To: design team
Subject: kick-off, motion sensor floodlight

Homeowners keep asking for a security light that wakes when somebody walks up at night and lights two places at once, such as the drive and the side path. We will make a hardwired twin floodlight with a motion sensor, for an outdoor wall box. Plan for 100,000 a year. It is a mid-priced product: cost matters, but a leaking or drooping lamp costs us more in returns.

What it has to do:

- Run on 120 V, 60 Hz, and draw no more than 30 W with both lamps on. Each lamp gives at least 800 lm.
- Fit a 4 in round box, flush or surface mounted. The box is about 102 mm across, with two level screw lugs 88.9 mm apart for #8 or #10 screws.
- Reach no more than 200 mm out from the face of the box, however the lamps are aimed, and weigh no more than 1.1 kg.
- Let each lamp be aimed on its own, through at least 150° of tilt and 300° of swivel. Once locked, a lamp holds its aim under four times its own weight.
- Send no direct light more than 50° above the line along which a lamp is aimed, whichever way the lamp has been swivelled. Neighbours have bedroom windows.
- Detect a walking person at 10 m, over a 110° field. The sensor is aimed separately from the lamps, at least 20° to each side and 60° downward.
- Let the owner set range, lighting time and daylight level from outside, without opening anything.
- Meet IP65, in sun, rain and frost.
- Leave no live part within reach of a 12 mm test finger once it is mounted.

Processes and suppliers are open.

The designer's answer:

The brief asks for three things that move: two lamps that are set once and then hold, and a sensor that somebody nudges during a walk test. They need different joints. Everything else is getting heat out, keeping water out, and keeping mains away from fingers.

**Three aims from one round box**

A domed cover, 120 mm across and 31 high, closes the box and carries everything. Its two 5 mm holes sit on the 88.9 mm lugs. The lamps leave it from ports 48 mm off centre, at 29° above the horizontal on each side. If the ports faced straight out, the lamp axes would be 2 × 48 × cos 29° = 84 mm apart. With hoods 72 mm across, that leaves 12 mm between them, and one 15° step inward moves a hood's tip by over 30 mm. So I lean every port outward by 31°, which puts the centres of the hoods' mouths about 212 mm apart. The sensor hangs from the bottom port. A fourth port at the top takes a plug.

All ports are 1/2-14 NPSM, because plugs and nylon locknuts can be bought in that size. An O-ring in a plain mouth ahead of the thread does the sealing, so the lamp's locknut can bear metal on metal and hold the swivel by friction.

The tilt has to hold too. If each lamp weighed half of the permitted 1.1 kg, four times that is 22 N. Taken at the window, 90 mm from the pivot, it makes 2 N·m. Plain friction faces of 8.5 mm mean radius, at a coefficient of 0.2, would need 2 / (0.2 × 0.0085) = 1,200 N of clamping for good. I use 24 V teeth instead. Their flanks stand at about 45°, so the same moment pushes the halves apart with 2 / 0.0085 = 235 N, or 27 MPa in an M4 screw. The price is tilt in 15° steps, which a broad flood beam can bear. The teeth are up to 1.27 mm high, and two turns of the screw give the 1.3 mm that lets them pass.

The sensor can't live with such steps: at 10 m, 15° moves its view by 2.7 m. It gets a 24 mm ball, gripped by an O-ring in a split socket. Two lugs on the ball run in a slot, so the sensor can't wind up the mains leads by spinning on it. Through those lugs, though, a hand could unscrew the ball's stem and tear the leads. So a 3 mm pin, half in the stem and half in the port, locks it from behind, where only a tool gets at it. A hard twist of 5 N·m loads the pin with 5 / 0.0102 = 490 N, or 70 MPa on some 7 mm² of the stem's plastic, which bears over 100.

**Twelve watts in a small head**

I allow 12 W a lamp. The pivot sits 47 mm out from the box, which leaves 153 mm for the head in its worst aim. The hood's far corner comes to 132 mm.

Sixteen LEDs sit in a circle 16.4 mm across, on an FR4 board. The heat must travel sideways to a ledge in the casting that starts at 22.4 mm radius. A 2 mm aluminium plate does that for 12 × ln(22.4/8.2) / (2π × 230 × 0.002) = 4 K. The 1 mm board itself is the trouble: straight through plain FR4 under the LEDs, 12 W could lose up to 12 × 0.001 / (0.3 × 0.00021) = 190 K, which they wouldn't survive. It needs copper-plated holes under them, or an aluminium core. Between board and plate lies a 0.5 mm insulating pad, since the casting is earthed. Sixteen fins then run along the cone.

The body, hood, arm and cover are A380 aluminium. Zinc would cast well, but the cover's 2.2 mm skin alone is about 34 cm³: 93 g in aluminium, 227 g in zinc. With two finned heads added, the mass limit would be lost. Only the small locknuts are zinc.

**Glare, and a window that stays shut**

The hood's mouth is slanted by 20°, with the long side on top. Swivelling the stem carries that side round with it, so the hood must turn on the head. I could clamp the glass with a threaded hood, but half a turn of a 1 mm pitch gives back 0.5 of the gasket's 0.6 mm squeeze. So a retaining ring in the body holds the 58 mm glass and its U-shaped gasket, and the hood merely turns on a spigot, locked by an M3 set screw in a groove.

**Mains in the sensor**

The sensor's electronics take their low voltage from the mains without isolation. That saves a transformer and makes the whole housing live inside. Cap, frame and knobs are therefore flame-retardant polycarbonate, and the ball arm is glass-filled PBT. The lens is only 0.5 mm of polyethylene, so a carrier behind it walls off both boards, with two small openings for the detector and the photocell, and a notch over the trimmers that leaves gaps of 4 mm at most. Three knobs under the floor turn the trimmers through O-rings.

**Water**

The rubber rings and moulded gaskets are squeezed by 20 to 25%. At the box, a foam ring 5 mm thick closes to 3. A rib presses it onto the rim of a surface box, a ledge onto the wall round a flush one. The two box screws pass inside the foam, which can't seal them, so each gets a 12.7 mm sealing washer from the bag that comes with the lamp (the model has only the seats so far). A seat of 9.5 mm would only just hold a #10 pan head, so the seats are 14.5 mm across. Silicone grommets in the three stems keep water in the box out of the lamps and the sensor.

**Making and assembling it**

At 100,000 a year, and twice that for the lamp parts, die casting and injection moulding pay for their tools. The castings need draft, fins along the pull and one slide at each knuckle. Threads, the stems' O-ring grooves, spigots and glass seats are machined, and are kept free of powder coat where they seal, clamp or earth. The heat plate is stamped, flat gaskets and pads are die-cut, and shaped rubber is compression moulded. Glass, lens sheet, plug, sensor locknut, lock pin, O-rings, retaining rings, screws, sealing washers and trimmers are bought.

Leads are soldered to the boards first. Plug and ball arm go into the cover, and the hole for the arm's lock pin is drilled in place, through a bush, before the pin is pressed in. The sensor frame takes its board, knobs, lens, carrier, sealant, power board and gasket, then comes up under the ball, and the cap closes over it. Each knuckle arm is screwed in with its nut and O-ring. Each head is filled from the front (earth screw, plate, pad, board, reflector, glass, ring, hood) and clamped to its arm. A grommet goes into each stem once its joint is closed. The cover's earth connection, wire connectors and box foam come last.

**Check against the brief**

- Power: met, 24 W for the lamps out of 30; the 6 W left is several times what such a sensor draws. Light: to be tested. I expect about 900 lm a lamp, at 75 lm/W.
- Box: met for the lug spacing, the 5 mm holes and the screw seats, which take a #10 pan head, 9.5 mm across, on its washer. One pair of holes at 88.9 mm means that a switch box with lugs 83.3 mm apart won't fit.
- Reach: met, 180 mm in the worst aim. Mass: met, 0.9 kg.
- Tilt: met with the stem in its home position and the sensor facing ahead, but only just on a flush box. The joint travels 170°, from 95° up to 75° down, where the sensor gets in the way. A flat wall stops the hood at about 80° up, so the locked positions there span 150°. Swivelled sideways, a lamp meets the wall sooner and may meet the other lamp, so that span is to be tested. On a flush box it falls short: swivelled 20° outward and tilted 75° up, the hood's mouth centres 47 − 114 × sin 8° = 31 mm from the wall but needs 35, which leaves 60° up. At 75° down the lamp's axis then passes about 19 mm from the top edge of a sensor that faces ahead, and the head's collar is 28 in radius, so the locked positions span only 60 + 60 = 120°. Will the buyer accept that?
- Swivel: 340°, to be tested for the leads, which set that limit; nothing stops the stem there. Backed out half a turn, it still has 5.3 mm of thread engaged. Turned further, it tears the mains leads: each lamp's stem needs a stop at the ends of the 340°, that only a tool undoes. Where it can stand among the locknut, the knuckle and the leads is to be worked out.
- Holding: met at the teeth and pivot screw, whose stainless steel yields at just over 200 MPa against the 27 above. The locknut's friction and the arm are to be tested.
- Glare: met. The steepest direct ray, from the cluster's lower edge past the long side, rises 41°. Light scattered off the reflector's lower rim can rise to about 56°.
- Detection: to be tested. The lens is rated for 12 m and 130°.
- Sensor aim: met for each movement alone, 26° to each side and 67° down. Missed on a flush box for the brief's 20° and 60° together: a lower corner of the housing can meet the wall. The ball arm must grow longer; by how much is to be worked out with the lamps' clearance.
- Settings from outside: met, by three knobs.
- IP65, sun and frost: to be tested. A rough wall will need caulk round the cover. The box screws are tested with their washers.
- Test finger: missed until the lamps' stems have their stops. A lamp's stem can be unscrewed by hand, and the leads that this tears can leave live ends within reach; the other ways in need a tool. The lock pin's hold in the sensor's stem is to be tested.
- Cost: not costed.

I accept three more compromises. The hood also clips the light sideways, to a beam about 87° wide from the middle of the cluster, though the reflector alone would pass more. The LED driver has no storage capacitor, so the light flickers at 120 Hz. And board, pad and plate are three layers where one aluminium-core board could serve, and would pass heat better than FR4; that is the first thing to price.

The model below has neither the stops for the lamps' stems, nor the longer ball arm, nor a path for the heat through the LED boards. I hold its release for these three and for the buyer's answer on tilt.

design.py (build123d, millimetres) builds the pieces and their assembly, and ends with product, the parts list, where each made piece names the folder of its shop programs. Its other words: bodies: what moves as one, the first standing still; joins: how the copies of a body hold; joints: a tree, each at 0 in the pose drawn; holds_by: the pair that keeps a setting, or hand, or load; flexible: thin and springy; stops: copies that meet at the end of a range; cables: drawn only; order: each copy with the way it comes from, and how far; show: about six seconds of the product at work; stands: false if it is held, hung or bolted down; mounted: what a wall, door or bench holds; in_place: wound, tied or threaded where it sits; yearly: how many are made in a year; spec: the ratings, loads, sizes and flows of such a product; turn: leaves its place by turning. Part 1 of 2:

FILE: design.py
"""Twin-head LED floodlight with a motion sensor: 120 V, 2 x 12 W, for an outdoor wall box."""
from functools import cache
from math import asin, degrees, radians, sqrt, tan

from build123d import *


# Ports and stems: 1/2-14 NPSM. An O-ring on the stem seals in the port's plain mouth, so that the nut can bear on metal.
STEM_D, STEM_PITCH, STEM_MINOR = 20.9, 1.814, 19.1
STEM_R, STEM_IN, LEAD_IN = STEM_D / 2, 12, 1.3
GROOVE_R, GROOVE_IN, GROOVE_W = 9.15, 3.6, 2.8
SEAL_BORE_D, SEAL_BORE_DEPTH, SEAL_LEAD_D = 21.5, 4.5, 22.3  # the mouth clears the tap's 21.2 crests
STEM_BORE_R, GROMMET_T, GROMMET_PITCH = 7.6, 8, 3.5
LOCK_R, LOCK_D, LOCK_L = 10.2, 3, 6  # a pin on the line between port and sensor stem, so that no hand can unscrew the stem

# Cover: z out of the wall, y up
COVER_R, COVER_H, SKIRT_H, DOME_R, FLAT_R, COVER_WALL = 60, 31, 11.5, 90, 15.5, 2.2
BOX_CENTRES, BOX_HOLE_D, BOX_SEAT_D, BOX_SEAT_Z = 88.9, 5, 14.5, 15.3  # 4 in round box, lugs 3-1/2 in apart; the seats take 12.7 sealing washers
PORT_R, PORT_Z, PORT_TILT, PORT_DEPTH, PORT_BOSS_R = 48, 22.5, 31, STEM_IN, 12.5
PORTS = {"left": 151, "right": 29, "top": 90, "bottom": 270}
EARTH_AT, EARTH_Z, EARTH_DEPTH = (18, -14), 16, 9.5
FOAM_R, FOAM_W, FOAM_T, FOAM_GAP = 57.5, 9.5, 5, 3  # the rim meets a wall when the foam is squeezed by 40%
BOX_RIM_R, RIB_W, LEDGE_R = 50, 2, 55.5  # a rib presses the foam onto a surface box's rim, a ledge onto the wall round a flush box
AXIS_HEIGHT = 110

# Knuckle: origin at the pivot, x along the screw, z along the beam
PIVOT_OUT, EAR_R, SHOULDER = 28.5, 13, 13.5
TILT_UP, TILT_DOWN = 95, 75  # the shoulders allow 95 each way, but the sensor is in the way unless the stem is swivelled
WIREWAY_R, WIREWAY_DEPTH, HUB_R = 7.4, 6.8, 3.7
TEETH, TOOTH_SLOPE, TOOTH_R, RING_R = 24, 0.13, 9.5, 10.75
TEETH_PART, CLAMP_TURN = 1.3, 720  # two turns of the pivot screw let the teeth pass
SCREW_SEAT, SCREW_RING_SEAT, PIVOT_DEPTH = 9.5, 8.7, 9.5
SHANK_R = 10.2
NUT_R, NUT_H, NUT_THREAD, NUT_BORE_R, LOBE_R, LOBE_W = 13.5, 8.3, 6.8, 11.1, 17, 10

# Head
FINS, FIN_START, NECK_END, CONE_END, RIM_START, RIM_END = 16, 22, 20, 73, 79, 87
NECK_R, CONE_R, COLLAR_R, FIN_R = 13.5, 24.5, 28, 31.2
NECK_FLOOR, NECK_BORE_R = 17, 10.6
HEAD_EARTH = Pos(0, 15.2, 60) * Rot(0, 0, 90)
SPIGOT_R, HOOD_GROOVE_R, HOOD_GROOVE_W, HOOD_SCREW_Z = 32, 31, 3.4, 83  # the visor turns on the spigot; a set screw in the groove keeps and locks it
BOARD_R, PLATE_T, PAD_T, LED_BOARD_T, REFLECTOR_H = 25, 2, 0.5, 1, 8.6
LED_Z = RIM_END - REFLECTOR_H
SEAT_Z = LED_Z - LED_BOARD_T - PAD_T - PLATE_T
POCKET_R, RIM_BORE_R, SEAT_BORE_R = BOARD_R + 0.4, 26.8, 22.4
BOARD_SCREWS, BOARD_HOLE_D, BOARD_SCREW_DEPTH = [(-20, 0), (20, 0)], 3.2, 7
LEAD_PITCH, LEAD_Y, LEAD_HOLE_D, PLATE_WINDOW, PAD_WINDOW = 7, -17.5, 1.5, 8, 4
CLUSTER_R, WINDOW_R = 8.2, 24.5
GLASS_R, GLASS_T, RECESS_R, GASKET_T, GASKET_GAP = 29, 3, 30, 1.5, 1.2  # each lip of the gasket is squeezed 20%
RETAINER_R, RETAINER_W, RETAINER_T, RETAINER_GAP, RETAINER_GROOVE = 30.7, 4.5, 0.8, 6, 1  # flat-wire retaining ring for a 60 bore
RETAINER_Z = RIM_END + GLASS_T + 2 * GASKET_GAP
LEDGE_Z = RETAINER_Z + RETAINER_T + 1.6
VISOR_START, VISOR_R, VISOR_BORE_R, MOUTH_Z, MOUTH_SLANT = 77, 35, SPIGOT_R + 0.15, 114, 20
HOOD_SCREW = Pos(0, -VISOR_R, HOOD_SCREW_Z) * Rot(90, 0, 0)  # under the hood's short side

# Sensor: origin at the ball's centre, where cap and frame part
BALL_OUT, BALL_R, BALL_NECK_R, SOCKET_R, SOCKET_MOUTH = 26, 12, 5.5, 16.3, 5.6
BALL_GROOVE_R, MOUTH_BOW_R = 13.5, 40
LUG_R, LUG_ANGLE, LUG_W, SLOT_W, SLOT_ANGLE, CHEEK_T, CHEEK_Y = 14.5, 42, 4, 16.4, 80, 2.8, -13  # two lugs on the ball run in a slot, so that the sensor can't spin
PAN, DIP, RISE, ROLL = 26, 67, 6, 28
SENSOR_NUT_H = 6.8
SENSOR_W, SENSOR_BACK, SENSOR_FRONT, BOW_R, CORNER_R = 77, -4.5, -48, 95, 13
CAP_H, CAP_WALL, LIP, FRAME_H, FRAME_WALL, FLOOR_T, DRAFT = 21, 2.4, 1.6, 44, 1.6, 2, 1
ROOF_R, ROOF_Y, LIP_DROP = 85, -12, 0.6
SEAM_GAP, SEAM_SQUEEZE = 1.15, 0.35
SILL_Z, WINDOW_Y, FLOOR_Z = -36, -18.5, FLOOR_T - FRAME_H
LENS_T, LENS_END, LENS_BED, FENCE_IN, FENCE_H = 0.5, -12.5, 1.55, 4.2, 2.8
CARRIER_IN, CARRIER_T, CARRIER_END, TRAY_Z, SHIELD_Y, SHIELD_T = 2.7, 1.2, 2.5, -8.3, -29.5, 1.6
PILLARS, PILLAR_R, PILLAR_H = [(-36.3, -5.5), (36.3, -5.5)], 4.4, 10
BOARD_T, BOARD_Y, POWER_Z, POWER_BACK, SENSING_W, BOARD_SLOT = 1.6, -22, -5, -15.5, 43, 1.9
POSTS = [(-27, BOARD_Y), (27, BOARD_Y)]
DETECTOR, PHOTOCELL = (0, -15), (14.2, -27)  # on the sensing board
POT_AXIS, POT_Z, POT_T = 7, FLOOR_Z + 3, 4.5
KNOBS = [(x, BOARD_Y - BOARD_T / 2 - POT_AXIS) for x in (-14, 0, 14)]  # range, time, daylight
KNOB_SWING, NOSE_W, STOP_AT, STOP_R, PEG = 115, 2, 6.6, 1.15, 2
MAINS_PADS = {"neutral": (-9, -18.5), "live": (0, -18.5), "switched": (9, -18.5)}
LINK_PITCH, POWER_LINK, SENSING_LINK = 3.6, (20, -37.5), (12, -11)


def slope(angle):
    return tan(radians(angle))


def turned(*points):
    """The solid of revolution about Z of the outline (r, z) or (r, z, corner radius)."""
    with BuildPart() as solid:
        with BuildSketch(Plane.XZ) as outline:
            Polygon(*[p[:2] for p in points], align=None)
            for r, z, radius in (p for p in points if len(p) == 3):
                fillet(outline.vertices().sort_by_distance((r, z, 0))[0], radius)
        revolve(axis=Axis.Z)
    return solid.part


def pin(r, start, end, draft=0.0):
    """A round boss or hole along Z, of radius r at its start, that widens by the draft."""
    return turned((0, start), (r, start), (r + abs(end - start) * slope(draft), end), (0, end))


def tapped(d, pitch, depth):
    """A blind tapped hole, down from z = 0."""
    core, thread = (d - pitch) / 2, depth - 2 * pitch
    return turned((0, 0), (d / 2, 0), (d / 2, -thread), (core, -thread), (core, -depth), (0, -depth - 0.6 * core))


def stem_outline(face, groove=GROOVE_W):
    """A stem in a port whose face lies at z = face, from its end to just past its O-ring's groove."""
    end, flank = face - STEM_IN, face - GROOVE_IN
    return [(STEM_R - LEAD_IN, end), (STEM_R, end + LEAD_IN), (STEM_R, flank), (GROOVE_R, flank), (GROOVE_R, flank + groove), (STEM_R, flank + groove)]


def port(name):
    """The face of a port in the cover, z outward."""
    return Rot(0, 0, PORTS[name]) * Pos(PORT_R, 0, PORT_Z) * Rot(0, PORT_TILT, 0)


def dome(inset):
    """The cover's outside, moved in by inset: a skirt and a spherical crown with a flat centre."""
    r, draft = COVER_R - inset, slope(3 if inset else 2)
    with BuildPart() as solid:
        with BuildSketch(Plane.XZ) as outline:
            Polygon((0, 0), (r, 0), (r - (COVER_H - inset) * draft, COVER_H - inset), (0, COVER_H - inset), align=None)
            with Locations((0, COVER_H - sqrt(DOME_R**2 - FLAT_R**2))):
                Circle(DOME_R - inset, mode=Mode.INTERSECT)
            if not inset:
                Polygon((0, 0), (r, 0), (r - SKIRT_H * draft, SKIRT_H), (0, SKIRT_H), align=None)
            fillet(outline.vertices().sort_by_distance((r, SKIRT_H, 0))[0], 1.2)
        revolve(axis=Axis.Z)
    return solid.part


def cover_room():
    """The hollow behind the cover, round its pads, bosses and gasket ledge."""
    with BuildPart() as room:
        add(dome(COVER_WALL))
        for name in PORTS:
            pad = port(name) * Pos(1.5, 0, -PORT_DEPTH)
            for rise, r in ((0, 14.5), (14, 15.5)):
                with BuildSketch(Plane(Pos(0, 0, rise) * pad)):
                    Circle(r)
            loft(mode=Mode.SUBTRACT)
        with GridLocations(BOX_CENTRES, 0, 2, 1):
            add(pin(BOX_SEAT_D / 2 + 2, BOX_SEAT_Z - COVER_WALL, COVER_H, 4), mode=Mode.SUBTRACT)
        with Locations(EARTH_AT):
            add(pin(4, EARTH_Z, COVER_H, 3), mode=Mode.SUBTRACT)
        rib, spread = BOX_RIM_R + RIB_W, 1.5
        add(turned((LEDGE_R, FOAM_GAP), (COVER_R, FOAM_GAP), (COVER_R, COVER_H), (LEDGE_R - spread, COVER_H)), mode=Mode.SUBTRACT)
        add(turned((BOX_RIM_R, FOAM_GAP), (rib, FOAM_GAP), (rib + spread, COVER_H), (BOX_RIM_R - spread, COVER_H)), mode=Mode.SUBTRACT)
        with BuildSketch(Plane.XY.offset(FOAM_GAP + 2)):  # the channel between them is shallow behind each port, where the die would be a blade
            with Locations(*[Rot(0, 0, angle) * Pos(BOX_RIM_R + 0.3, 0) for angle in PORTS.values()]):
                Rectangle(10, 24, align=(Align.MIN, Align.CENTER))
        extrude(amount=COVER_H, taper=-3, mode=Mode.SUBTRACT)
    return room.part


def make_cover(machined=True):
    with BuildPart() as cover:
        add(dome(0))
        for name in PORTS:  # each boss flares outward, so that it leaves a straight die
            for depth, flare in ((0, 0), (6.5, 2.1)):
                with BuildSketch(Plane(port(name) * Pos(flare, 0, -depth))):
                    Circle(PORT_BOSS_R + flare)
            loft()
        add(cover_room(), mode=Mode.SUBTRACT)
        with GridLocations(BOX_CENTRES, 0, 2, 1):
            add(turned((0, BOX_SEAT_Z), (BOX_SEAT_D / 2, BOX_SEAT_Z, 0.8), (BOX_SEAT_D / 2 + 0.9, COVER_H), (0, COVER_H)), mode=Mode.SUBTRACT)
            add(pin(BOX_HOLE_D / 2, BOX_SEAT_Z, 0), mode=Mode.SUBTRACT)
        if machined:
            with Locations(*map(port, PORTS)):
                add([pin(STEM_R, 1, -PORT_DEPTH - 1), pin(SEAL_BORE_D / 2, 0, -SEAL_BORE_DEPTH), pin(SEAL_LEAD_D / 2, 0, -1, -45)], mode=Mode.SUBTRACT)
            with Locations(port("bottom") * Pos(-LOCK_R, 0, -PORT_DEPTH)):  # drilled together with the sensor's stem
                add(pin(LOCK_D / 2, -1, LOCK_L), mode=Mode.SUBTRACT)
            with Locations(Pos(*EARTH_AT, EARTH_Z) * Rot(180, 0, 0)):
                add(tapped(4, 0.7, EARTH_DEPTH), mode=Mode.SUBTRACT)
    return cover.part


def flat_ring(outer, inner, thickness):
    with BuildPart() as ring:
        with BuildSketch():
            Circle(outer)
            Circle(inner, mode=Mode.SUBTRACT)
        extrude(amount=thickness)
    return ring.part


def make_box_gasket():
    return flat_ring(FOAM_R, FOAM_R - FOAM_W, FOAM_T)


PLUG_R, PLUG_H = 12, 4.3


def make_plug():
    with BuildPart() as plug:
        add(turned((0, 1), (7.4, 1, 0.6), (7.7, -STEM_IN), *stem_outline(0, GROOVE_IN), (PLUG_R, 0), (PLUG_R - 0.1, PLUG_H, 0.8), (0, PLUG_H)))
        for angle in (45, -45):  # cross recess
            with BuildSketch(Plane.XY.offset(PLUG_H)):
                Rectangle(13.5, 2, rotation=angle)
            extrude(amount=-2, taper=3, mode=Mode.SUBTRACT)
    return plug.part


def wireway():
    """The ring-shaped room for the leads in a knuckle half, about Z."""
    return turned((HUB_R, 0), (WIREWAY_R, 0), (WIREWAY_R - 0.5, WIREWAY_DEPTH, 1), (HUB_R + 0.5, WIREWAY_DEPTH, 1))


def passage(r, start, end):
    """The D-shaped way for the leads along Z, beside the knuckle's face."""
    with BuildPart() as way:
        add(pin(r, start, end, -3))
        split(bisect_by=Plane((2.8, 0, start), z_dir=(1, 0, slope(3) * (1 if start > end else -1))))
    return way.part


def teeth(start, end, more):
    """A ring of sharp V teeth on the plane x = 0, toward -x. They widen with the radius and leave no flats, so that they slide into mesh from any angle."""
    with BuildPart() as tooth:
        for r in (start, end):
            height = r * TOOTH_SLOPE + more
            half = height * slope(180 / TEETH) / TOOTH_SLOPE
            with BuildSketch(Plane.XY.offset(r)):
                Polygon((0, -half), (0, half), (-height, 0), align=None)
        loft(ruled=True)
    return [Rot(360 * k / TEETH, 0, 0) * tooth.part for k in range(TEETH)]


def knuckle_gap():
    """The room for the other half of the knuckle: x < 0, up to the sloped shoulder that ends its travel."""
    with BuildPart() as gap:
        with BuildSketch(Plane.YZ):
            Polygon((0, SHOULDER), (0, -60), (16, -60), (16, SHOULDER + 16 * slope(TILT_UP - 90)), align=None)
            mirror(about=Plane.YZ)
        extrude(amount=80, dir=(-1, 0, slope(2)))
    return gap.part


ARM_END, ARM_THREAD_END = -PIVOT_OUT - STEM_IN, NUT_H - PIVOT_OUT


def arm_bore():
    with BuildPart() as bore:
        add(turned((0, ARM_END), (STEM_BORE_R, ARM_END), (6.7, -SHOULDER - 2.8), (0, -SHOULDER - 2.8)))
        add(passage(6.6, -SHOULDER - 2.8, -4.5), rotation=(0, 0, 180))
        add(wireway(), rotation=(0, -90, 0), mode=Mode.SUBTRACT)
    return bore.part


def make_knuckle_arm():
    with BuildPart() as arm:
        add(turned((0, ARM_END), *stem_outline(-PIVOT_OUT), (STEM_R, ARM_THREAD_END), (SHANK_R, ARM_THREAD_END + 0.25), (SHANK_R, 0), (0, 0)))
        Sphere(EAR_R)
        add(knuckle_gap(), rotation=(0, 180, 0), mode=Mode.SUBTRACT)
        add(arm_bore(), mode=Mode.SUBTRACT)
        with Locations(Rot(0, -90, 0)):
            add([wireway(), pin(2.2, SCREW_SEAT, 0, 2), pin(3.15, SCREW_RING_SEAT, EAR_R, 6), pin(4.4, SCREW_SEAT, EAR_R, 6)], mode=Mode.SUBTRACT)
        add(teeth(WIREWAY_R - 0.5, TOOTH_R + 0.3, 0.07), mode=Mode.SUBTRACT)
    return arm.part


def make_locknut():
    with BuildPart() as nut:
        for z in (0, NUT_H):
            inset = z * slope(2)
            with BuildSketch(Plane.XY.offset(z)) as outline:
                Circle(NUT_R - inset)
                with PolarLocations(LOBE_R - 5, 3):
                    RectangleRounded(10 - 2 * inset, LOBE_W - 2 * inset, 3 - inset)
                fillet([v for v in outline.vertices() if Vector(v).length < NUT_R + 0.1], 1.5)
        loft(ruled=True)
        fillet(nut.edges().group_by(Axis.Z)[-1], 0.6)
        add([pin(STEM_R, 0, NUT_H), pin(NUT_BORE_R, NUT_THREAD, NUT_H), pin(NUT_BORE_R, NUT_H - 0.4, NUT_H, 45)], mode=Mode.SUBTRACT)
    return nut.part


def fins():
    """Tapered fins on the cone, with bowed tips; the two side fins stand on a wider rib."""
    with BuildPart() as fin:
        for z, foot in ((NECK_END - 1, 1.15), (RIM_START, 1.4)):
            root = NECK_R + (CONE_R - NECK_R) * (z - NECK_END) / (CONE_END - 2 - NECK_END)
            with BuildSketch(Plane.XY.offset(z)) as profile:
                Polygon((root - 0.4, 0), (root - 0.4, foot + 0.8), (root + 0.4, foot), (root + 9, foot - 0.8), (root + 9, 0), align=None)
                fillet(profile.vertices().group_by(Axis.X)[1], 1)
                mirror(about=Plane.XZ)
        loft(ruled=True)
        with BuildSketch(Plane.XZ):
            with BuildLine():
                tip = RadiusArc((16, FIN_START), (FIN_R, RIM_START), -170)
                Polyline(tip @ 1, (0, RIM_START), (0, NECK_END - 1), (NECK_R - 0.5, NECK_END - 1), tip @ 0)
            make_face()
        extrude(amount=3, both=True, mode=Mode.INTERSECT)
    with BuildPart() as rib:
        for z, root, high in ((NECK_END + 1, NECK_R - 1, 2), (RIM_START, CONE_R, 4.5)):
            with BuildSketch(Plane.XY.offset(z)):
                Polygon((root, -1.5 - high / 3), (root + high, -1.5), (root + high, 1.5), (root, 1.5 + high / 3), align=None)
        loft(ruled=True)
    return [*(PolarLocations(0, FINS) * fin.part), *(PolarLocations(0, 2) * rib.part)]


def head_room():
    """The head's hollow: glass recess, reflector bore, board pocket, cone and the way to the knuckle."""
    with BuildPart() as room:
        add(turned((0, NECK_FLOOR), (NECK_BORE_R, NECK_FLOOR, 1), (SEAT_BORE_R - 0.2, CONE_END), (SEAT_BORE_R, SEAT_Z), (0, SEAT_Z)))
        with Locations(*BOARD_SCREWS):
            add(pin(3.2, SEAT_Z, NECK_END, 2.2), mode=Mode.SUBTRACT)
        with Locations(HEAD_EARTH * Pos(0.4, 0, 0)):
            add(pin(4.6, 0, -42, 1.5), mode=Mode.SUBTRACT)
        add(turned((0, SEAT_Z), (POCKET_R, SEAT_Z), (POCKET_R, LED_Z + 2), (RIM_BORE_R - 0.45, LED_Z + 2, 0.8), (RIM_BORE_R, RIM_END),
                   (RECESS_R, RIM_END), (RECESS_R, LEDGE_Z - 0.4), (RECESS_R + 0.4, LEDGE_Z), (0, LEDGE_Z)))
        add(passage(9.5, NECK_FLOOR, 4.5))
        add(wireway(), rotation=(0, 90, 0), mode=Mode.SUBTRACT)
    return room.part


def make_head_body(machined=True):
    with BuildPart() as body:
        Sphere(EAR_R, arc_size2=0, align=(Align.CENTER, Align.CENTER, Align.MAX))
        add(turned((0, 0), (EAR_R, 0), (NECK_R, NECK_END), (CONE_R, CONE_END - 2), (COLLAR_R, CONE_END + 1.5), (COLLAR_R + 0.2, RIM_START),
                   (SPIGOT_R, RIM_START), (SPIGOT_R, LEDGE_Z - 0.5), (SPIGOT_R - 0.5, LEDGE_Z), (0, LEDGE_Z)))
        add(fins())
        add([knuckle_gap(), head_room()], mode=Mode.SUBTRACT)
        with Locations(Rot(0, 90, 0)):
            add(wireway(), mode=Mode.SUBTRACT)
            add(turned((RING_R - 1.1, 0), (RING_R + 1.1, 0), (RING_R + 0.9, 1.15), (RING_R - 0.9, 1.15)), mode=Mode.SUBTRACT)
        add(teeth(WIREWAY_R + 0.1, TOOTH_R, 0.03))
        if machined:
            add(pin(RETAINER_R, RETAINER_Z + RETAINER_T, RETAINER_Z + RETAINER_T - RETAINER_GROOVE), mode=Mode.SUBTRACT)
            with Locations((0, 0, HOOD_SCREW_Z - HOOD_GROOVE_W / 2)):
                add(flat_ring(SPIGOT_R + 1, HOOD_GROOVE_R, HOOD_GROOVE_W), mode=Mode.SUBTRACT)
            with Locations(Rot(0, -90, 0)):
                add(tapped(4, 0.7, PIVOT_DEPTH), mode=Mode.SUBTRACT)
            with Locations(*[(*at, SEAT_Z) for at in BOARD_SCREWS]):
                add(tapped(3, 0.5, BOARD_SCREW_DEPTH), mode=Mode.SUBTRACT)
            with Locations(HEAD_EARTH):
                add(tapped(4, 0.7, EARTH_DEPTH), mode=Mode.SUBTRACT)
    return body.part


def make_cable_grommet():
    """A tapered plug in the open end of each stem: it grips the three leads and keeps the box's water out"""
    with BuildPart() as grommet:
        add(turned((0, 0), (STEM_BORE_R + 0.5, 0), (STEM_BORE_R + 0.2, GROMMET_T - 1.2), (STEM_BORE_R - 0.5, GROMMET_T), (0, GROMMET_T)))
        with GridLocations(0, GROMMET_PITCH, 1, 3):
            Hole(0.8)
    return grommet.part


def lamp_disc(thickness, window):
    """A layer of the lamp, with two screw holes and perhaps a window for the leads."""
    with BuildPart() as disc:
        with BuildSketch():
            Circle(BOARD_R)
            with Locations(*BOARD_SCREWS):
                Circle(BOARD_HOLE_D / 2, mode=Mode.SUBTRACT)
            if window:
                with Locations((0, LEAD_Y)):
                    SlotCenterToCenter(LEAD_PITCH, window, mode=Mode.SUBTRACT)
        extrude(amount=thickness)
    return disc.part

def make_heat_plate():
    return lamp_disc(PLATE_T, PLATE_WINDOW)


def make_thermal_pad():
    return lamp_disc(PAD_T, PAD_WINDOW)


def make_led_board(drilled=True):
    with BuildPart() as board:
        add(lamp_disc(LED_BOARD_T, 0))
        if drilled:
            with Locations((0, LEAD_Y)), GridLocations(LEAD_PITCH, 0, 2, 1):
                Hole(LEAD_HOLE_D / 2)
    return board.part


def make_reflector():
    """A white cone that opens about 125 degrees; the window gasket presses it onto the board."""
    wall, mouth, rim = 1.2, WINDOW_R + 0.4, RIM_BORE_R - 0.25
    return turned((CLUSTER_R, 0), (CLUSTER_R + 0.5, 2.6), (mouth, REFLECTOR_H), (rim, REFLECTOR_H), (rim - 0.05, REFLECTOR_H - wall),
                  (mouth + 0.3, REFLECTOR_H - wall), (CLUSTER_R + wall + 0.3, 1.7, 0.5), (CLUSTER_R + wall, 0))


def make_window_gasket():
    """A U-shaped ring round the edge of the glass. The retaining ring squeezes it onto the head's seat, whatever the visor does."""
    lip, back, top = WINDOW_R + 0.8, RECESS_R - 0.15, GLASS_T + GASKET_T
    return turned((lip, -GASKET_T), (back, -GASKET_T), (back, top), (lip, top), (lip, GLASS_T), (GLASS_R, GLASS_T), (GLASS_R, 0), (lip, 0))


MOUTH = Plane.XY.offset(MOUTH_Z).rotated((MOUTH_SLANT, 0, 0))

def make_visor(machined=True):
    top, lead = MOUTH_Z + 15, 0.5
    with BuildPart() as visor:
        add(turned((VISOR_BORE_R + lead, VISOR_START), (VISOR_R, VISOR_START, 2), (VISOR_R + 0.9, top), (VISOR_R - 0.8, top), (VISOR_R - 1.9, LEDGE_Z + 3.8, 2),
                   (WINDOW_R + 2, LEDGE_Z + 1.3), (WINDOW_R, LEDGE_Z + 1.3), (WINDOW_R, LEDGE_Z), (VISOR_BORE_R, LEDGE_Z), (VISOR_BORE_R, VISOR_START + lead)))
        split(bisect_by=MOUTH, keep=Keep.BOTTOM)
        if machined:
            add(HOOD_SCREW * pin(1.5, 1, -4), mode=Mode.SUBTRACT)
    return visor.part


BALL_END, BALL_MOUTH, COLLAR_Z, BALL_THREAD_END = -BALL_OUT - STEM_IN, 9.2, -14.5, -17


def make_sensor_arm():
    with BuildPart() as arm:
        Sphere(BALL_R)
        split(bisect_by=Plane.XY.offset(BALL_MOUTH), keep=Keep.BOTTOM)
        add(turned((0, 0), (BALL_NECK_R, 0), (BALL_NECK_R, COLLAR_Z + 1.5, 1), (STEM_R, COLLAR_Z), *reversed(stem_outline(-BALL_OUT)), (0, BALL_END)))
        fillet(arm.edges().filter_by(Plane.XY).filter_by_position(Axis.Z, -BALL_R, 0), 0.8)
        add(turned((0, BALL_MOUTH), (7.5, BALL_MOUTH), (7.3, -5.5, 4), (3.1, -8.7, 1), (3, COLLAR_Z - 1), (7.2, COLLAR_Z - 2.2, 1), (STEM_BORE_R, BALL_END), (0, BALL_END)), mode=Mode.SUBTRACT)
        root, tip = (Vector(0, r).rotate(Axis.Z, -LUG_ANGLE) for r in (BALL_R - 0.4, LUG_R))
        with BuildSketch(Plane.YZ):  # the stop lugs, each on a rib inside the ball
            Polygon((5.6, -8), (root.X, -8), (root.X, root.Y), (tip.X, tip.Y), (8.2, 11.8), (5.8, 11.8), align=None)
            mirror(about=Plane.YZ)
        extrude(amount=LUG_W / 2, both=True)
        with Locations((0, LOCK_R, BALL_END)):
            add(pin(LOCK_D / 2, -1, LOCK_L), mode=Mode.SUBTRACT)
    return arm.part


def make_sensor_nut():
    with BuildPart() as nut:
        add(turned((STEM_R, 0), (13.2, 0), (13.1, SENSOR_NUT_H, 0.5), (STEM_R, SENSOR_NUT_H)))
        with PolarLocations(12.7, 12):  # grip ribs
            add(pin(1.3, 0, SENSOR_NUT_H - 0.6, -1))
    return nut.part


def plan(inset):
    """The sensor's outline from above, moved in by inset: flat sides and a bowed front."""
    w, back = SENSOR_W / 2 - inset, SENSOR_BACK - inset
    with BuildSketch() as outline:
        Polygon((-w, back), (-w, SENSOR_FRONT - 5), (w, SENSOR_FRONT - 5), (w, back), align=None)
        with Locations((0, SENSOR_FRONT + BOW_R)):
            Circle(BOW_R - inset, mode=Mode.INTERSECT)
        fillet(outline.vertices().group_by(Axis.Y)[0], CORNER_R - inset)
    return outline.sketch


def seam(inset):
    """The same outline with the two screw pillars."""
    with BuildSketch() as outline:
        add(plan(inset))
        with Locations(*PILLARS):
            Circle(PILLAR_R - inset)
    return outline.sketch


@cache
def tub(inset, z):
    """The plan drawn from the parting to the height z, with draft."""
    with BuildPart() as solid:
        extrude(plan(inset), amount=z, taper=DRAFT)
    return solid.part


def lens_window(gap=0.0):
    """What the frame leaves open for the lens."""
    with BuildPart() as window:
        with BuildSketch(Plane.YZ) as side:
            Polygon((WINDOW_Y - gap, 0), (SENSOR_FRONT - 5, 0), (SENSOR_FRONT - 5, SILL_Z), (WINDOW_Y - gap - 1, SILL_Z), align=None)
            fillet(side.vertices().group_by(Axis.Y)[0].sort_by(Axis.X)[-1], 3)
        extrude(amount=SENSOR_W, both=True)
    return window.part


def lens_edge(grow=0.0):
    """What lies within the lens's foot and its two ends, seen from the side."""
    end, foot = LENS_END + grow, FLOOR_Z + LENS_BED - grow
    with BuildPart() as within:
        with BuildSketch(Plane.YZ):
            Polygon((end, 0), (SENSOR_FRONT - 5, 0), (SENSOR_FRONT - 5, foot), (end + foot * slope(0.55), foot), align=None)
        extrude(amount=SENSOR_W, both=True)
    return within.part


def cheeks(z):
    """The walls of the slot for the ball's lugs, from the parting to the height z"""
    with BuildPart() as walls:
        with BuildSketch(), Locations((0, CHEEK_Y)), GridLocations(SLOT_W + CHEEK_T, 0, 2, 1):
            Rectangle(CHEEK_T, SENSOR_BACK - CHEEK_Y, align=(Align.CENTER, Align.MIN))
        extrude(amount=z, taper=-0.55)
    return walls.part


def frame_room():
    """The frame's hollow, round the lens channel, the ball's cheeks, screw posts, board slots and knob bosses."""
    channel_end = LENS_END + LENS_BED + FLOOR_Z * slope(0.55)
    with BuildPart() as fence:
        extrude(Pos(0, 0, FLOOR_Z) * (plan(FENCE_IN) - plan(FENCE_IN + 1.2)), amount=FENCE_H)
        split(bisect_by=Plane.XZ.offset(2 - channel_end))
    with BuildPart() as room:
        add(tub(FRAME_WALL, FLOOR_Z))
        add([fence.part, cheeks(FLOOR_Z)], mode=Mode.SUBTRACT)
        with BuildSketch(Plane.XY.offset(FLOOR_Z)):  # upright channels for the ends of the lens
            with Locations((SENSOR_W / 2 - FENCE_IN, channel_end)):
                Polygon((0, 0), (3, 0), (3, 3.5), (-1.8, 3.5), (-1.8, -3), (0, -3), align=None)
            mirror(about=Plane.YZ)
        extrude(amount=-FLOOR_Z, dir=(0, 0, 1), taper=0.55, mode=Mode.SUBTRACT)
        with Locations(*PILLARS):
            add(pin(PILLAR_R, 0, FLOOR_Z, 0.6), mode=Mode.SUBTRACT)
        with Locations(*POSTS):
            add(pin(3.9, POWER_Z, FLOOR_Z, 0.6), mode=Mode.SUBTRACT)
        with BuildSketch(Plane.XY.offset(FLOOR_Z)):  # cheeks of the sensing board's slots
            with Locations((0, BOARD_Y)), GridLocations(SENSING_W + 1.6, BOARD_SLOT + 1.6, 2, 2):
                Rectangle(5, 1.6)
        extrude(amount=16, taper=0.55, mode=Mode.SUBTRACT)
        with BuildSketch(Plane.XY.offset(FLOOR_Z)):
            with Locations((0, BOARD_Y)), GridLocations(SENSING_W + 3.3, 0, 2, 1):
                Rectangle(3, 3)
        extrude(amount=16, taper=0.55, mode=Mode.SUBTRACT)
        with Locations(*KNOBS):
            add(pin(4.8, POT_Z - 0.2, FLOOR_Z, 2), mode=Mode.SUBTRACT)
    return room.part


def socket(side):
    """The upper (1) or lower (-1) half of the ball's socket. Its mouth is bowed back at the sides, where the neck needs room to pan."""
    with BuildPart() as half:
        Sphere(SOCKET_R, rotation=(-90, 0, 0))
        with Locations((0, SOCKET_MOUTH - MOUTH_BOW_R)):
            add(pin(MOUTH_BOW_R, 0, side * (SOCKET_R + 1), -2), mode=Mode.INTERSECT)
        split(bisect_by=Plane.XZ.offset(1.3 - SENSOR_BACK), keep=Keep.BOTTOM)
    return half.part


def ball_seat(side):
    """The ball's room in that half of the socket, with the groove for its O-ring and the slot for its lugs."""
    reach = LUG_R + 0.3
    with BuildPart() as seat:
        add(turned((0, 0), (SOCKET_R, -SOCKET_R / slope(SLOT_ANGLE)), (SOCKET_R, -SOCKET_R), (0, -SOCKET_R)), rotation=(-90, 0, 0))
        Sphere(reach, rotation=(0, 90, 0), mode=Mode.INTERSECT)
        with BuildSketch():
            Rectangle(SLOT_W, 3 * reach)
        extrude(amount=side * SOCKET_R, taper=0.55, mode=Mode.INTERSECT)
        Sphere(BALL_R + 0.2, rotation=(-90, 0, 0))
        add(turned((0, -3), (BALL_GROOVE_R, -1.2), (BALL_GROOVE_R, 1.2), (0, 3)), rotation=(-90, 0, 0))
    return seat.part


def screw_wells():
    """The wells in which the four shell screws go up through the frame."""
    return [Pos(*at) * pin(2.3, top - 2, -FRAME_H, 0.55) for places, top in ((PILLARS, 0), (POSTS, POWER_Z)) for at in places]


def make_sensor_frame():
    with BuildPart() as frame:
        add(tub(0, -FRAME_H))
        chamfer(frame.edges().group_by(Axis.Z)[0], 0.8)
        with Locations(*PILLARS):
            add(pin(PILLAR_R, 0, -FRAME_H, -0.55))
        add([frame_room(), lens_window() - tub(2 * FRAME_WALL, FLOOR_Z)], mode=Mode.SUBTRACT)
        add(socket(-1))
        for x in (-8, 8):  # ribs that carry the socket
            for z, thickness, depth in ((-8, 1.8, 9.3), (FLOOR_Z, 1.1, 1.5)):
                with BuildSketch(Plane.XY.offset(z)), Locations((x, SENSOR_BACK - 1.3)):
                    Rectangle(thickness, depth, align=(Align.CENTER, Align.MIN))
            loft()
        add([ball_seat(-1), *screw_wells()], mode=Mode.SUBTRACT)
        with Locations(*PILLARS, *POSTS):
            add(pin(1.25, 0, POWER_Z - 3), mode=Mode.SUBTRACT)
        with Locations(*KNOBS):
            add([pin(2.1, POT_Z, -FRAME_H), pin(3.2, POT_Z, POT_Z - 2.1)], mode=Mode.SUBTRACT)
        with BuildSketch(Plane.XY.offset(-FRAME_H)):  # dial ticks
            with Locations(*KNOBS), PolarLocations(6.4, 5, -90 - KNOB_SWING, 2 * KNOB_SWING, endpoint=True):
                Rectangle(1.6, 1)
        extrude(amount=0.3, mode=Mode.SUBTRACT)
        stop = KNOB_SWING + degrees(asin((NOSE_W / 2 + STOP_R) / STOP_AT))
        with Locations(*KNOBS), PolarLocations(STOP_AT, 2, -90 - stop, 2 * stop, endpoint=True):  # the knobs' stops
            add(pin(STOP_R, -FRAME_H, -FRAME_H - 2, -1))
    return frame.part


def crown(inset):
    """The cap's body, moved in by inset: the drafted plan under a roof that is bowed from back to front."""
    with BuildPart() as solid:
        add(tub(inset, CAP_H + 1))
        with Locations((0, ROOF_Y, CAP_H - ROOF_R)):
            Cylinder(ROOF_R - inset, 2 * SENSOR_W, rotation=(0, 90, 0), mode=Mode.INTERSECT)
    return solid.part


def make_sensor_cap():
    with BuildPart() as cap:
        add(crown(0))
        fillet(cap.faces().sort_by(Axis.Z)[-1].edges(), 1.5)
        with Locations(*PILLARS):
            add(turned((0, 0), (PILLAR_R, 0), (PILLAR_R - 0.2, PILLAR_H, 0.8), (0, PILLAR_H)))
        with BuildPart() as lip:  # drip lip over the seam
            extrude(Pos(0, 0, -LIP_DROP) * seam(-LIP), amount=3.1)
            chamfer(lip.edges().group_by(Axis.Z)[-1], 1.2)
        extrude(Pos(0, 0, -LIP_DROP) * seam(-0.2), amount=LIP_DROP + SEAM_GAP, mode=Mode.SUBTRACT)
        add(crown(CAP_WALL) - Locations(*PILLARS) * pin(2.6, 0, CAP_H, DRAFT) - cheeks(CAP_H), mode=Mode.SUBTRACT)
        with Locations((0, 0, -1)):
            Box(2 * SOCKET_R + 0.4, 2 * SOCKET_R, 2, mode=Mode.SUBTRACT)
        add(socket(1))
        add(ball_seat(1), mode=Mode.SUBTRACT)
        extrude(gasket_plan(0.2), amount=SEAM_GAP, mode=Mode.SUBTRACT)
        with Locations((0, -2.8, 0)):  # no feather edge between the gasket's groove and the ball
            Box(2 * BALL_GROOVE_R, 4.4, 2 * SEAM_GAP, mode=Mode.SUBTRACT)
        with Locations(*PILLARS):
            add(pin(2, 0, SEAM_GAP))
            add(pin(0.88, 0, PILLAR_H - 1.7, -0.5), mode=Mode.SUBTRACT)
        with Locations(*POSTS):
            add(pin(2.25, POWER_Z + BOARD_T, CAP_H - 1.5, 0.55))
            add(pin(0.88, POWER_Z + BOARD_T, POWER_Z + 9, -0.5), mode=Mode.SUBTRACT)
    return cap.part


def gasket_plan(more=0.0):
    """A loop on the rim of frame and lens, with an eye on each pillar; its ends press on the ball's O-ring."""
    with BuildSketch() as loop:
        add(plan(0.2 - more))
        add(plan(CAP_WALL - 0.2 + more), mode=Mode.SUBTRACT)
        with Locations(*PILLARS):
            Circle(PILLAR_R - 0.2 + more)
            Circle(2.2 - more, mode=Mode.SUBTRACT)
        with Locations((0, -3)), GridLocations(2 * BALL_GROOVE_R - 0.6, 0, 2, 1):
            Rectangle(1.8 + 2 * more, 4.8 + 2 * more)
        Rectangle(2 * (BALL_GROOVE_R - 1.2 - more), 2 * SOCKET_R, mode=Mode.SUBTRACT)
    return loop.sketch


def make_shell_gasket():
    with BuildPart() as gasket:
        extrude(gasket_plan(), amount=SEAM_GAP + SEAM_SQUEEZE)
    return gasket.part


def make_lens():
    """A flat Fresnel sheet, bent into the frame. Its grooves face inward, in a far, a middle and a look-down tier"""
    with BuildPart() as lens:
        add(tub(FRAME_WALL, FLOOR_Z))
        add(tub(FRAME_WALL + LENS_T, FLOOR_Z), mode=Mode.SUBTRACT)
        add(lens_edge(), mode=Mode.INTERSECT)
        split(bisect_by=Plane.XY.offset(-CARRIER_T), keep=Keep.BOTTOM)
    return lens.part


def eyes(length):
    """The openings for the detector and the photocell, forward from the back of the carrier's shield."""
    with BuildPart() as openings:
        with BuildSketch(Plane.XZ.offset(-SHIELD_Y)):
            with Locations((DETECTOR[0], DETECTOR[1] - 1.5)):
                RectangleRounded(12, 7, 1.5)
            with Locations(PHOTOCELL):
                Circle(2.5)
        extrude(amount=length)
    return openings.part


def make_lens_carrier():
    """A band behind the lens, whose flange carries the shell gasket across the window; its tray and shield wall off both boards"""
    foot, front, under = FLOOR_Z + FENCE_H, SENSOR_FRONT - 5, TRAY_Z - CARRIER_T
    lean, notch = (under - foot) * slope(0.55), POT_Z + POT_T + 2.8
    with BuildPart() as shield:
        with BuildSketch(Plane.YZ):
            Polygon((front, TRAY_Z), (front, under), (SHIELD_Y - SHIELD_T, under), (SHIELD_Y - SHIELD_T + lean, foot), (SHIELD_Y - lean, foot), (SHIELD_Y, TRAY_Z), align=None)
        extrude(amount=SENSOR_W, both=True)
        with BuildSketch(Plane.XZ), Locations((0, foot)):  # over the trimmers
            Trapezoid(SENSING_W - 2, notch - foot, 87, align=(Align.CENTER, Align.MIN))
        extrude(amount=-front, mode=Mode.SUBTRACT)
        add(eyes(SHIELD_T + 1), mode=Mode.SUBTRACT)
    with BuildPart() as carrier:
        add(tub(0, -CARRIER_T))
        add(lens_window(0.2), mode=Mode.INTERSECT)
        add(tub(CARRIER_IN, TRAY_Z))
        add(tub(CARRIER_IN + CARRIER_T, TRAY_Z), mode=Mode.SUBTRACT)
        add(lens_edge(-CARRIER_END), mode=Mode.INTERSECT)
        add(shield.part & tub(CARRIER_IN, FLOOR_Z))
    return carrier.part


def make_lens_sealant():
    """It beds the lens's foot and ends in the frame's channels, and its top edge on the carrier"""
    with BuildPart() as bead:
        add(tub(FRAME_WALL, FLOOR_Z))
        extrude(Pos(0, 0, FLOOR_Z) * plan(FENCE_IN), amount=-FLOOR_Z, mode=Mode.SUBTRACT)
        with Locations((0, LENS_END - 2, FLOOR_Z + FENCE_H)):
            Box(SENSOR_W, SENSOR_W, FRAME_H, align=(Align.CENTER, Align.MAX, Align.MIN), mode=Mode.SUBTRACT)
        add(tub(FRAME_WALL, -4) - tub(CARRIER_IN, -4))
        add(lens_edge(LENS_BED) & frame_room(), mode=Mode.INTERSECT)
        add([make_lens(), make_lens_carrier()], mode=Mode.SUBTRACT)
    return bead.part


def make_power_board(drilled=True):
    with BuildPart() as board:
        with BuildSketch() as outline:
            add(plan(CARRIER_IN + CARRIER_T + 0.6))
            split(bisect_by=Plane.XZ.offset(-POWER_BACK))
            chamfer(outline.vertices().group_by(Axis.Y)[-1], 3)
            with Locations(*POSTS):
                Circle(1.35, mode=Mode.SUBTRACT)
            if drilled:
                with Locations(*MAINS_PADS.values()):
                    Circle(LEAD_HOLE_D / 2, mode=Mode.SUBTRACT)
        extrude(amount=BOARD_T)
    return board.part


def make_sensing_board():
    """It stands on the frame's floor; two shoulders reach up to the power board."""
    with BuildPart() as board:
        with BuildSketch() as outline:
            with Locations((0, FLOOR_Z)):
                Rectangle(SENSING_W, POWER_Z - 0.2 - FLOOR_Z, align=(Align.CENTER, Align.MIN))
            with Locations((0, POWER_Z)):
                Rectangle(SENSING_W - 7, 6, mode=Mode.SUBTRACT)
            fillet(outline.vertices(), 1)
        extrude(amount=BOARD_T)
    return board.part


def make_knob():
    """Origin on the frame's underside. A ribbed, slotted cup whose nose meets the stops; its square peg turns the trimmer and takes a clip behind it"""
    stem = POT_Z + FRAME_H - 0.4
    with BuildPart() as knob:
        add(turned((0, -4.6), (4.6, -4.6, 0.6), (4.8, -0.3), (3.5, -0.3), (3.35, -3), (2.05, -3), (2, -0.3), (2, stem, 0.3), (0, stem)))
        with PolarLocations(4.5, 8):
            add(pin(0.7, -0.3, -3.7, -2))
        with BuildSketch(Plane.XY.offset(-0.3)), Locations((0, -5.35)):
            Rectangle(NOSE_W, 3)
        extrude(amount=-3.6, taper=1)
        with Locations((0, 0, -4.6)):
            Box(1, 5, 1.2, mode=Mode.SUBTRACT)
        with BuildSketch(Plane.XY.offset(stem)):
            Rectangle(PEG, PEG)
        extrude(amount=POT_T)
        add(turned((0, stem), (PEG / 2, stem), (PEG / 2, stem + POT_T + 2.5, 0.4), (0, stem + POT_T + 2.5)))
    return knob.part


# Bought parts
O_RINGS = {"Stem": (18, 2), "Pivot": (20, 1.5), "Screw": (4, 1), "Ball": (23, 2), "Knob": (4, 1.5)}


def make_trimmer():
    with BuildPart() as body:
        with BuildSketch():
            Circle(5)
            Rectangle(8, POT_AXIS, align=(Align.CENTER, Align.MIN))
        extrude(amount=POT_T)
        add(make_rotor(0.05), mode=Mode.SUBTRACT)
    return body.part


def make_rotor(play=0.0):
    with BuildPart() as rotor:
        add([pin(2.5 + play, 0, POT_T), pin(3.5 + play, 1.5 - play, 3 + play)])
        if not play:
            Box(PEG + 0.1, PEG + 0.1, 2 * POT_T, mode=Mode.SUBTRACT)
    return rotor.part


def pan_screw(d, length, head_d, head_h, point=0.0):
    tip = [(d / 10, -length), (d / 2, point - length)] if point else [(0.39 * d, -length), (d / 2, 0.12 * d - length)]
    with BuildPart() as screw:
        add(turned((0, -length), *tip, (d / 2, 0), (head_d / 2, 0), (head_d / 2, head_h, head_h / 2), (0, head_h)))
        with Locations((0, 0, head_h)), PolarLocations(0, 2, angular_range=180):
            Box(d, d / 4, head_h, mode=Mode.SUBTRACT)
    return screw.part


def socket_screw(d, length, key, *head):
    """head: its outline from the shank outward; a set screw has none."""
    top = head[-1][1] if head else 0
    with BuildPart() as screw:
        add(turned((0, -length), (0.39 * d, -length), (d / 2, 0.12 * d - length), (d / 2, 0), *head, (0, top)))
        with BuildSketch(Plane.XY.offset(top)):
            RegularPolygon(key / 2, 6, major_radius=False)
        extrude(amount=-1.5, mode=Mode.SUBTRACT)
    return screw.part


def make_ring_terminal():
    with BuildPart() as terminal:
        add(flat_ring(4, 2.15, 0.8))
        with Locations((-5.5, 0, 0.4)):
            Box(5, 3, 0.8)
        with Locations((-10, 0, 1.8)):
            Cylinder(1.8, 6, rotation=(0, 90, 0))
    return terminal.part


def make_retaining_ring():
    with BuildPart() as ring:
        add(flat_ring(RETAINER_R, RETAINER_R - RETAINER_W, RETAINER_T))
        with Locations((0, RETAINER_R)):
            Box(RETAINER_GAP, RETAINER_R, 3 * RETAINER_T, mode=Mode.SUBTRACT)
    return ring.part


def make_wire_connector():
    return turned((0, 22), (3.2, 22, 1), (5.5, 0), (4.5, 0), (3.2, 7), (0, 7))


# Places in the product
WALL = Pos(0, 0, AXIS_HEIGHT) * Rot(90, 0, 0)


def upright(name):
    """A port's face in the product, with its x level."""
    face = Plane(WALL * port(name))
    return Plane(face.origin, x_dir=Vector(0, 0, 1).cross(face.z_dir), z_dir=face.z_dir).location


STEMS = [upright("left"), upright("right")]
HEADS = [stem * Pos(0, 0, PIVOT_OUT) for stem in STEMS]
NUT_TURNS = (8, 28)
BALL = upright("bottom") * Pos(0, 0, BALL_OUT)
SENSOR = Pos(BALL.position)
STEM_ENDS = [*[head * Pos(0, 0, ARM_END) for head in HEADS], BALL * Pos(0, 0, BALL_END) * Rot(0, 0, 90)]
SENSING = SENSOR * Pos(0, BOARD_Y + BOARD_T / 2, 0) * Rot(90, 0, 0)
EARTH = WALL * Pos(*EARTH_AT, EARTH_Z) * Rot(180, 0, 0)
EARTHS = [*[head * HEAD_EARTH for head in HEADS], EARTH]
SPLICES = {name: WALL * Pos(x, 5, 9) * Rot(-90, 0, 0) for name, x in (("neutral", -13), ("switched", 0), ("earth", 13))}

if __name__ == "__main__":
    arm, locknut, body, visor, reflector = make_knuckle_arm(), make_locknut(), make_head_body(), make_visor(), make_reflector()
    plate, pad, led_board, gasket, glass = make_heat_plate(), make_thermal_pad(), make_led_board(), make_window_gasket(), pin(GLASS_R, 0, GLASS_T)
    knob, trimmer, rotor, connector, grommet = make_knob(), make_trimmer(), make_rotor(), make_wire_connector(), make_cable_grommet()
    lock_washer, terminal, earth_screw, bung = flat_ring(4, 2.15, 0.5), make_ring_terminal(), pan_screw(4, 8, 8, 3.1), pin(3, 0, 5)
    stem_ring, pivot_ring, screw_ring, ball_ring, knob_ring = (Torus((bore + cord) / 2, cord / 2) for bore, cord in O_RINGS.values())
    pivot_screw, hood_screw = socket_screw(4, 16, 2.5, (3.8, 0), (3.8, 0.4), (3, 1.5), (1.8, 2.2)), socket_screw(3, 4, 1.5)
    board_screw, shell_screw, retainer = pan_screw(3, 8, 5.6, 2.4), pan_screw(2.2, 9.5, 4.2, 1.8, 1.8), make_retaining_ring()
    assembly = Compound(children=[
        WALL * make_cover(),  # Cover-1

        WALL * Pos(0, 0, FOAM_GAP - FOAM_T) * make_box_gasket(),  # Box gasket-1
        upright("top") * make_plug(),  # Plug-1
        *[upright(name) * Pos(0, 0, GROOVE_W / 2 - GROOVE_IN) * stem_ring for name in PORTS],  # Stem O-ring
        *[place * lock_washer for place in EARTHS],  # Lock washer
        *[place * Pos(0, 0, 0.5) * terminal for place in EARTHS],  # Earth terminal
        *[place * Pos(0, 0, 1.3) * earth_screw for place in EARTHS],  # Earth screw
        *[place * connector for place in SPLICES.values()],  # Wire connector
        *[stem * Rot(0, 0, turn) * locknut for stem, turn in zip(STEMS, NUT_TURNS)],  # Locknut
        *[head * arm for head in HEADS],  # Knuckle arm
        *[head * Rot(0, -90, 0) * Pos(0, 0, SCREW_SEAT) * pivot_screw for head in HEADS],  # Pivot screw
        *[head * Rot(0, 90, 0) * Pos(0, 0, 0.575) * pivot_ring for head in HEADS],  # Pivot O-ring
        *[head * Rot(0, -90, 0) * Pos(0, 0, (SCREW_SEAT + SCREW_RING_SEAT) / 2) * screw_ring for head in HEADS],  # Screw O-ring
        *[head * body for head in HEADS],  # Head body
        *[end * grommet for end in STEM_ENDS],  # Cable grommet

        *[head * Pos(0, 0, SEAT_Z) * plate for head in HEADS],  # Heat plate
        *[head * Pos(0, 0, SEAT_Z + PLATE_T) * pad for head in HEADS],  # Thermal pad
        *[head * Pos(0, 0, LED_Z - LED_BOARD_T) * led_board for head in HEADS],  # LED board
        *[head * Pos(*at, LED_Z) * board_screw for head in HEADS for at in BOARD_SCREWS],  # Board screw
        *[head * Pos(0, 0, LED_Z) * reflector for head in HEADS],  # Reflector
        *[head * Pos(0, 0, RIM_END + GASKET_GAP) * gasket for head in HEADS],  # Window gasket
        *[head * Pos(0, 0, RIM_END + GASKET_GAP) * glass for head in HEADS],  # Window
        *[head * Pos(0, 0, RETAINER_Z) * retainer for head in HEADS],  # Retaining ring
        *[head * visor for head in HEADS],  # Visor
        *[head * HOOD_SCREW * hood_screw for head in HEADS],  # Hood screw
        upright("bottom") * make_sensor_nut(),  # Sensor nut-1
        BALL * make_sensor_arm(),  # Sensor arm-1
        upright("bottom") * Pos(0, LOCK_R, -PORT_DEPTH) * pin(LOCK_D / 2, 0, LOCK_L),  # Lock pin-1
        SENSOR * Rot(90, 0, 0) * ball_ring,  # Ball O-ring-1
        SENSOR * make_sensor_frame(),  # Sensor frame-1
        SENSOR * make_sensor_cap(),  # Sensor cap-1
        SENSOR * make_lens(),  # Lens-1
        SENSOR * make_lens_carrier(),  # Lens carrier-1
        SENSOR * make_lens_sealant(),  # Lens sealant-1
        SENSOR * Pos(0, 0, -SEAM_SQUEEZE / 2) * make_shell_gasket(),  # Shell gasket-1
        SENSOR * Pos(0, 0, POWER_Z) * make_power_board(),  # Power board-1
        SENSING * make_sensing_board(),  # Sensing board-1
        *[SENSOR * Pos(*at, top - 2) * Rot(180, 0, 0) * shell_screw for places, top in ((PILLARS, 0), (POSTS, POWER_Z)) for at in places],  # Shell screw
        *[SENSOR * Pos(*at, -FRAME_H) * bung for at in POSTS],  # Bung
        *[SENSOR * Pos(*at, POT_Z) * trimmer for at in KNOBS],  # Trimmer
        *[SENSOR * Pos(*at, POT_Z) * rotor for at in KNOBS],  # Trimmer rotor
        *[SENSOR * Pos(*at, POT_Z - 1.3) * knob_ring for at in KNOBS],  # Knob O-ring
        *[SENSOR * Pos(*at, -FRAME_H) * knob for at in KNOBS],  # Knob
        *[SENSOR * Pos(*at, POT_Z + POT_T + 0.1) * flat_ring(3, PEG / 2, 0.25) for at in KNOBS],  # Knob clip
    ])


def spot(place, x=0.0, y=0.0, z=0.0):
    return list((place * Pos(x, y, z)).position)


def way(place, x=0.0, y=0.0, z=0.0):
    return list((place * Pos(x, y, z)).position - place.position)


def made(name, material, finish, *threads):
    return {name: {"folder": name.lower().replace(" ", "_"), "material": material, "finish": finish, "threads": threads}}


def thread(male, start, end, d=STEM_D, pitch=STEM_PITCH, place=Pos()):
    return {"male": male, "d": d, "pitch": pitch, "from": spot(place, z=start), "to": spot(place, z=end)}


def stem_threads(face, end):
    """One helix on both sides of the O-ring's groove: for the port, and for the nut."""
    return thread(True, face - GROOVE_IN, face - STEM_IN), thread(True, end, face - GROOVE_IN + GROOVE_W)


def put(copies, toward, travel):
    return {"put": copies.split(", "), "from": toward, "travel": travel}


def lead(colour, d, *points):
    """A stranded wire through (body, place, point, direction); 1.8 across is 18 AWG, 300 V."""
    return {"d": d, "finish": f"{colour} plastic", "through": [[on, spot(place, *at), way(place, *to)] for on, place, at, to in points]}


UP, DOWN = (0, 0, 1), (0, 0, -1)
BARREL = (-13, 0, 2.3), (-1, 0, 0)  # where a lead leaves its ring terminal
SIDES = [(1, "left", HEADS[0]), (2, "right", HEADS[1])]
DIALS = list(zip((1, 2, 3), ("range", "time", "daylight"), KNOBS))
CASTING, MOULDING = ("aluminium A380", "white paint"), ("PC V0", "white plastic")  # polyester powder coat; the plastics are UV-stabilised grades
NYLON = {"material": "PA6 V0", "finish": "white plastic"}
TRIMMER = "trimmer potentiometer 10 mm, side adjust, 235 degrees, 1 Mohm"


def head_lead(side, head, colour, splice, lane, past):
    """From the LED board or the earth screw, past the pivot screw at y = past, down the stem and through its grommet to a wire connector."""
    lamp, stem, hole = f"{side} head", f"{side} arm", lane * GROMMET_PITCH
    start = (head, (lane * LEAD_PITCH / 2, LEAD_Y, LED_Z - LED_BOARD_T), DOWN) if lane else (head * HEAD_EARTH, *BARREL)
    return lead(colour, 1.8, (lamp, *start), (lamp, head, (5.8, 2.5 * lane, NECK_FLOOR + 4), DOWN), (lamp, head, (5.8, 2.5 * lane, 8), DOWN),
                (lamp, head, (1, past, 1), (-1, 0, -1)), (stem, head, (-4.4, 1.9 * lane, -8), DOWN), (stem, head, (-4.4, 1.9 * lane, -18), DOWN),
                (stem, head, (0, hole, ARM_END + GROMMET_T), DOWN), (stem, head, (0, hole, ARM_END), DOWN), ("cover", SPLICES[splice], (0, 0, 7), UP))


def sensor_lead(colour, pad, lane, end):
    """From the power board, between the ball's lugs, through its stem and grommet."""
    hole = lane * GROMMET_PITCH
    return lead(colour, 1.8, ("sensor", SENSOR, (*MAINS_PADS[pad], POWER_Z + BOARD_T), UP), ("sensor", SENSOR, (hole, POWER_BACK + 1, POWER_Z + 3), (0, 1, -1)),
                ("cover", BALL, (1.9 * lane, 0, -7), DOWN), ("cover", BALL, (1.9 * lane, 0, COLLAR_Z - 2), DOWN),
                ("cover", BALL, (hole, 0, BALL_END + GROMMET_T), DOWN), ("cover", BALL, (hole, 0, BALL_END), DOWN), end)
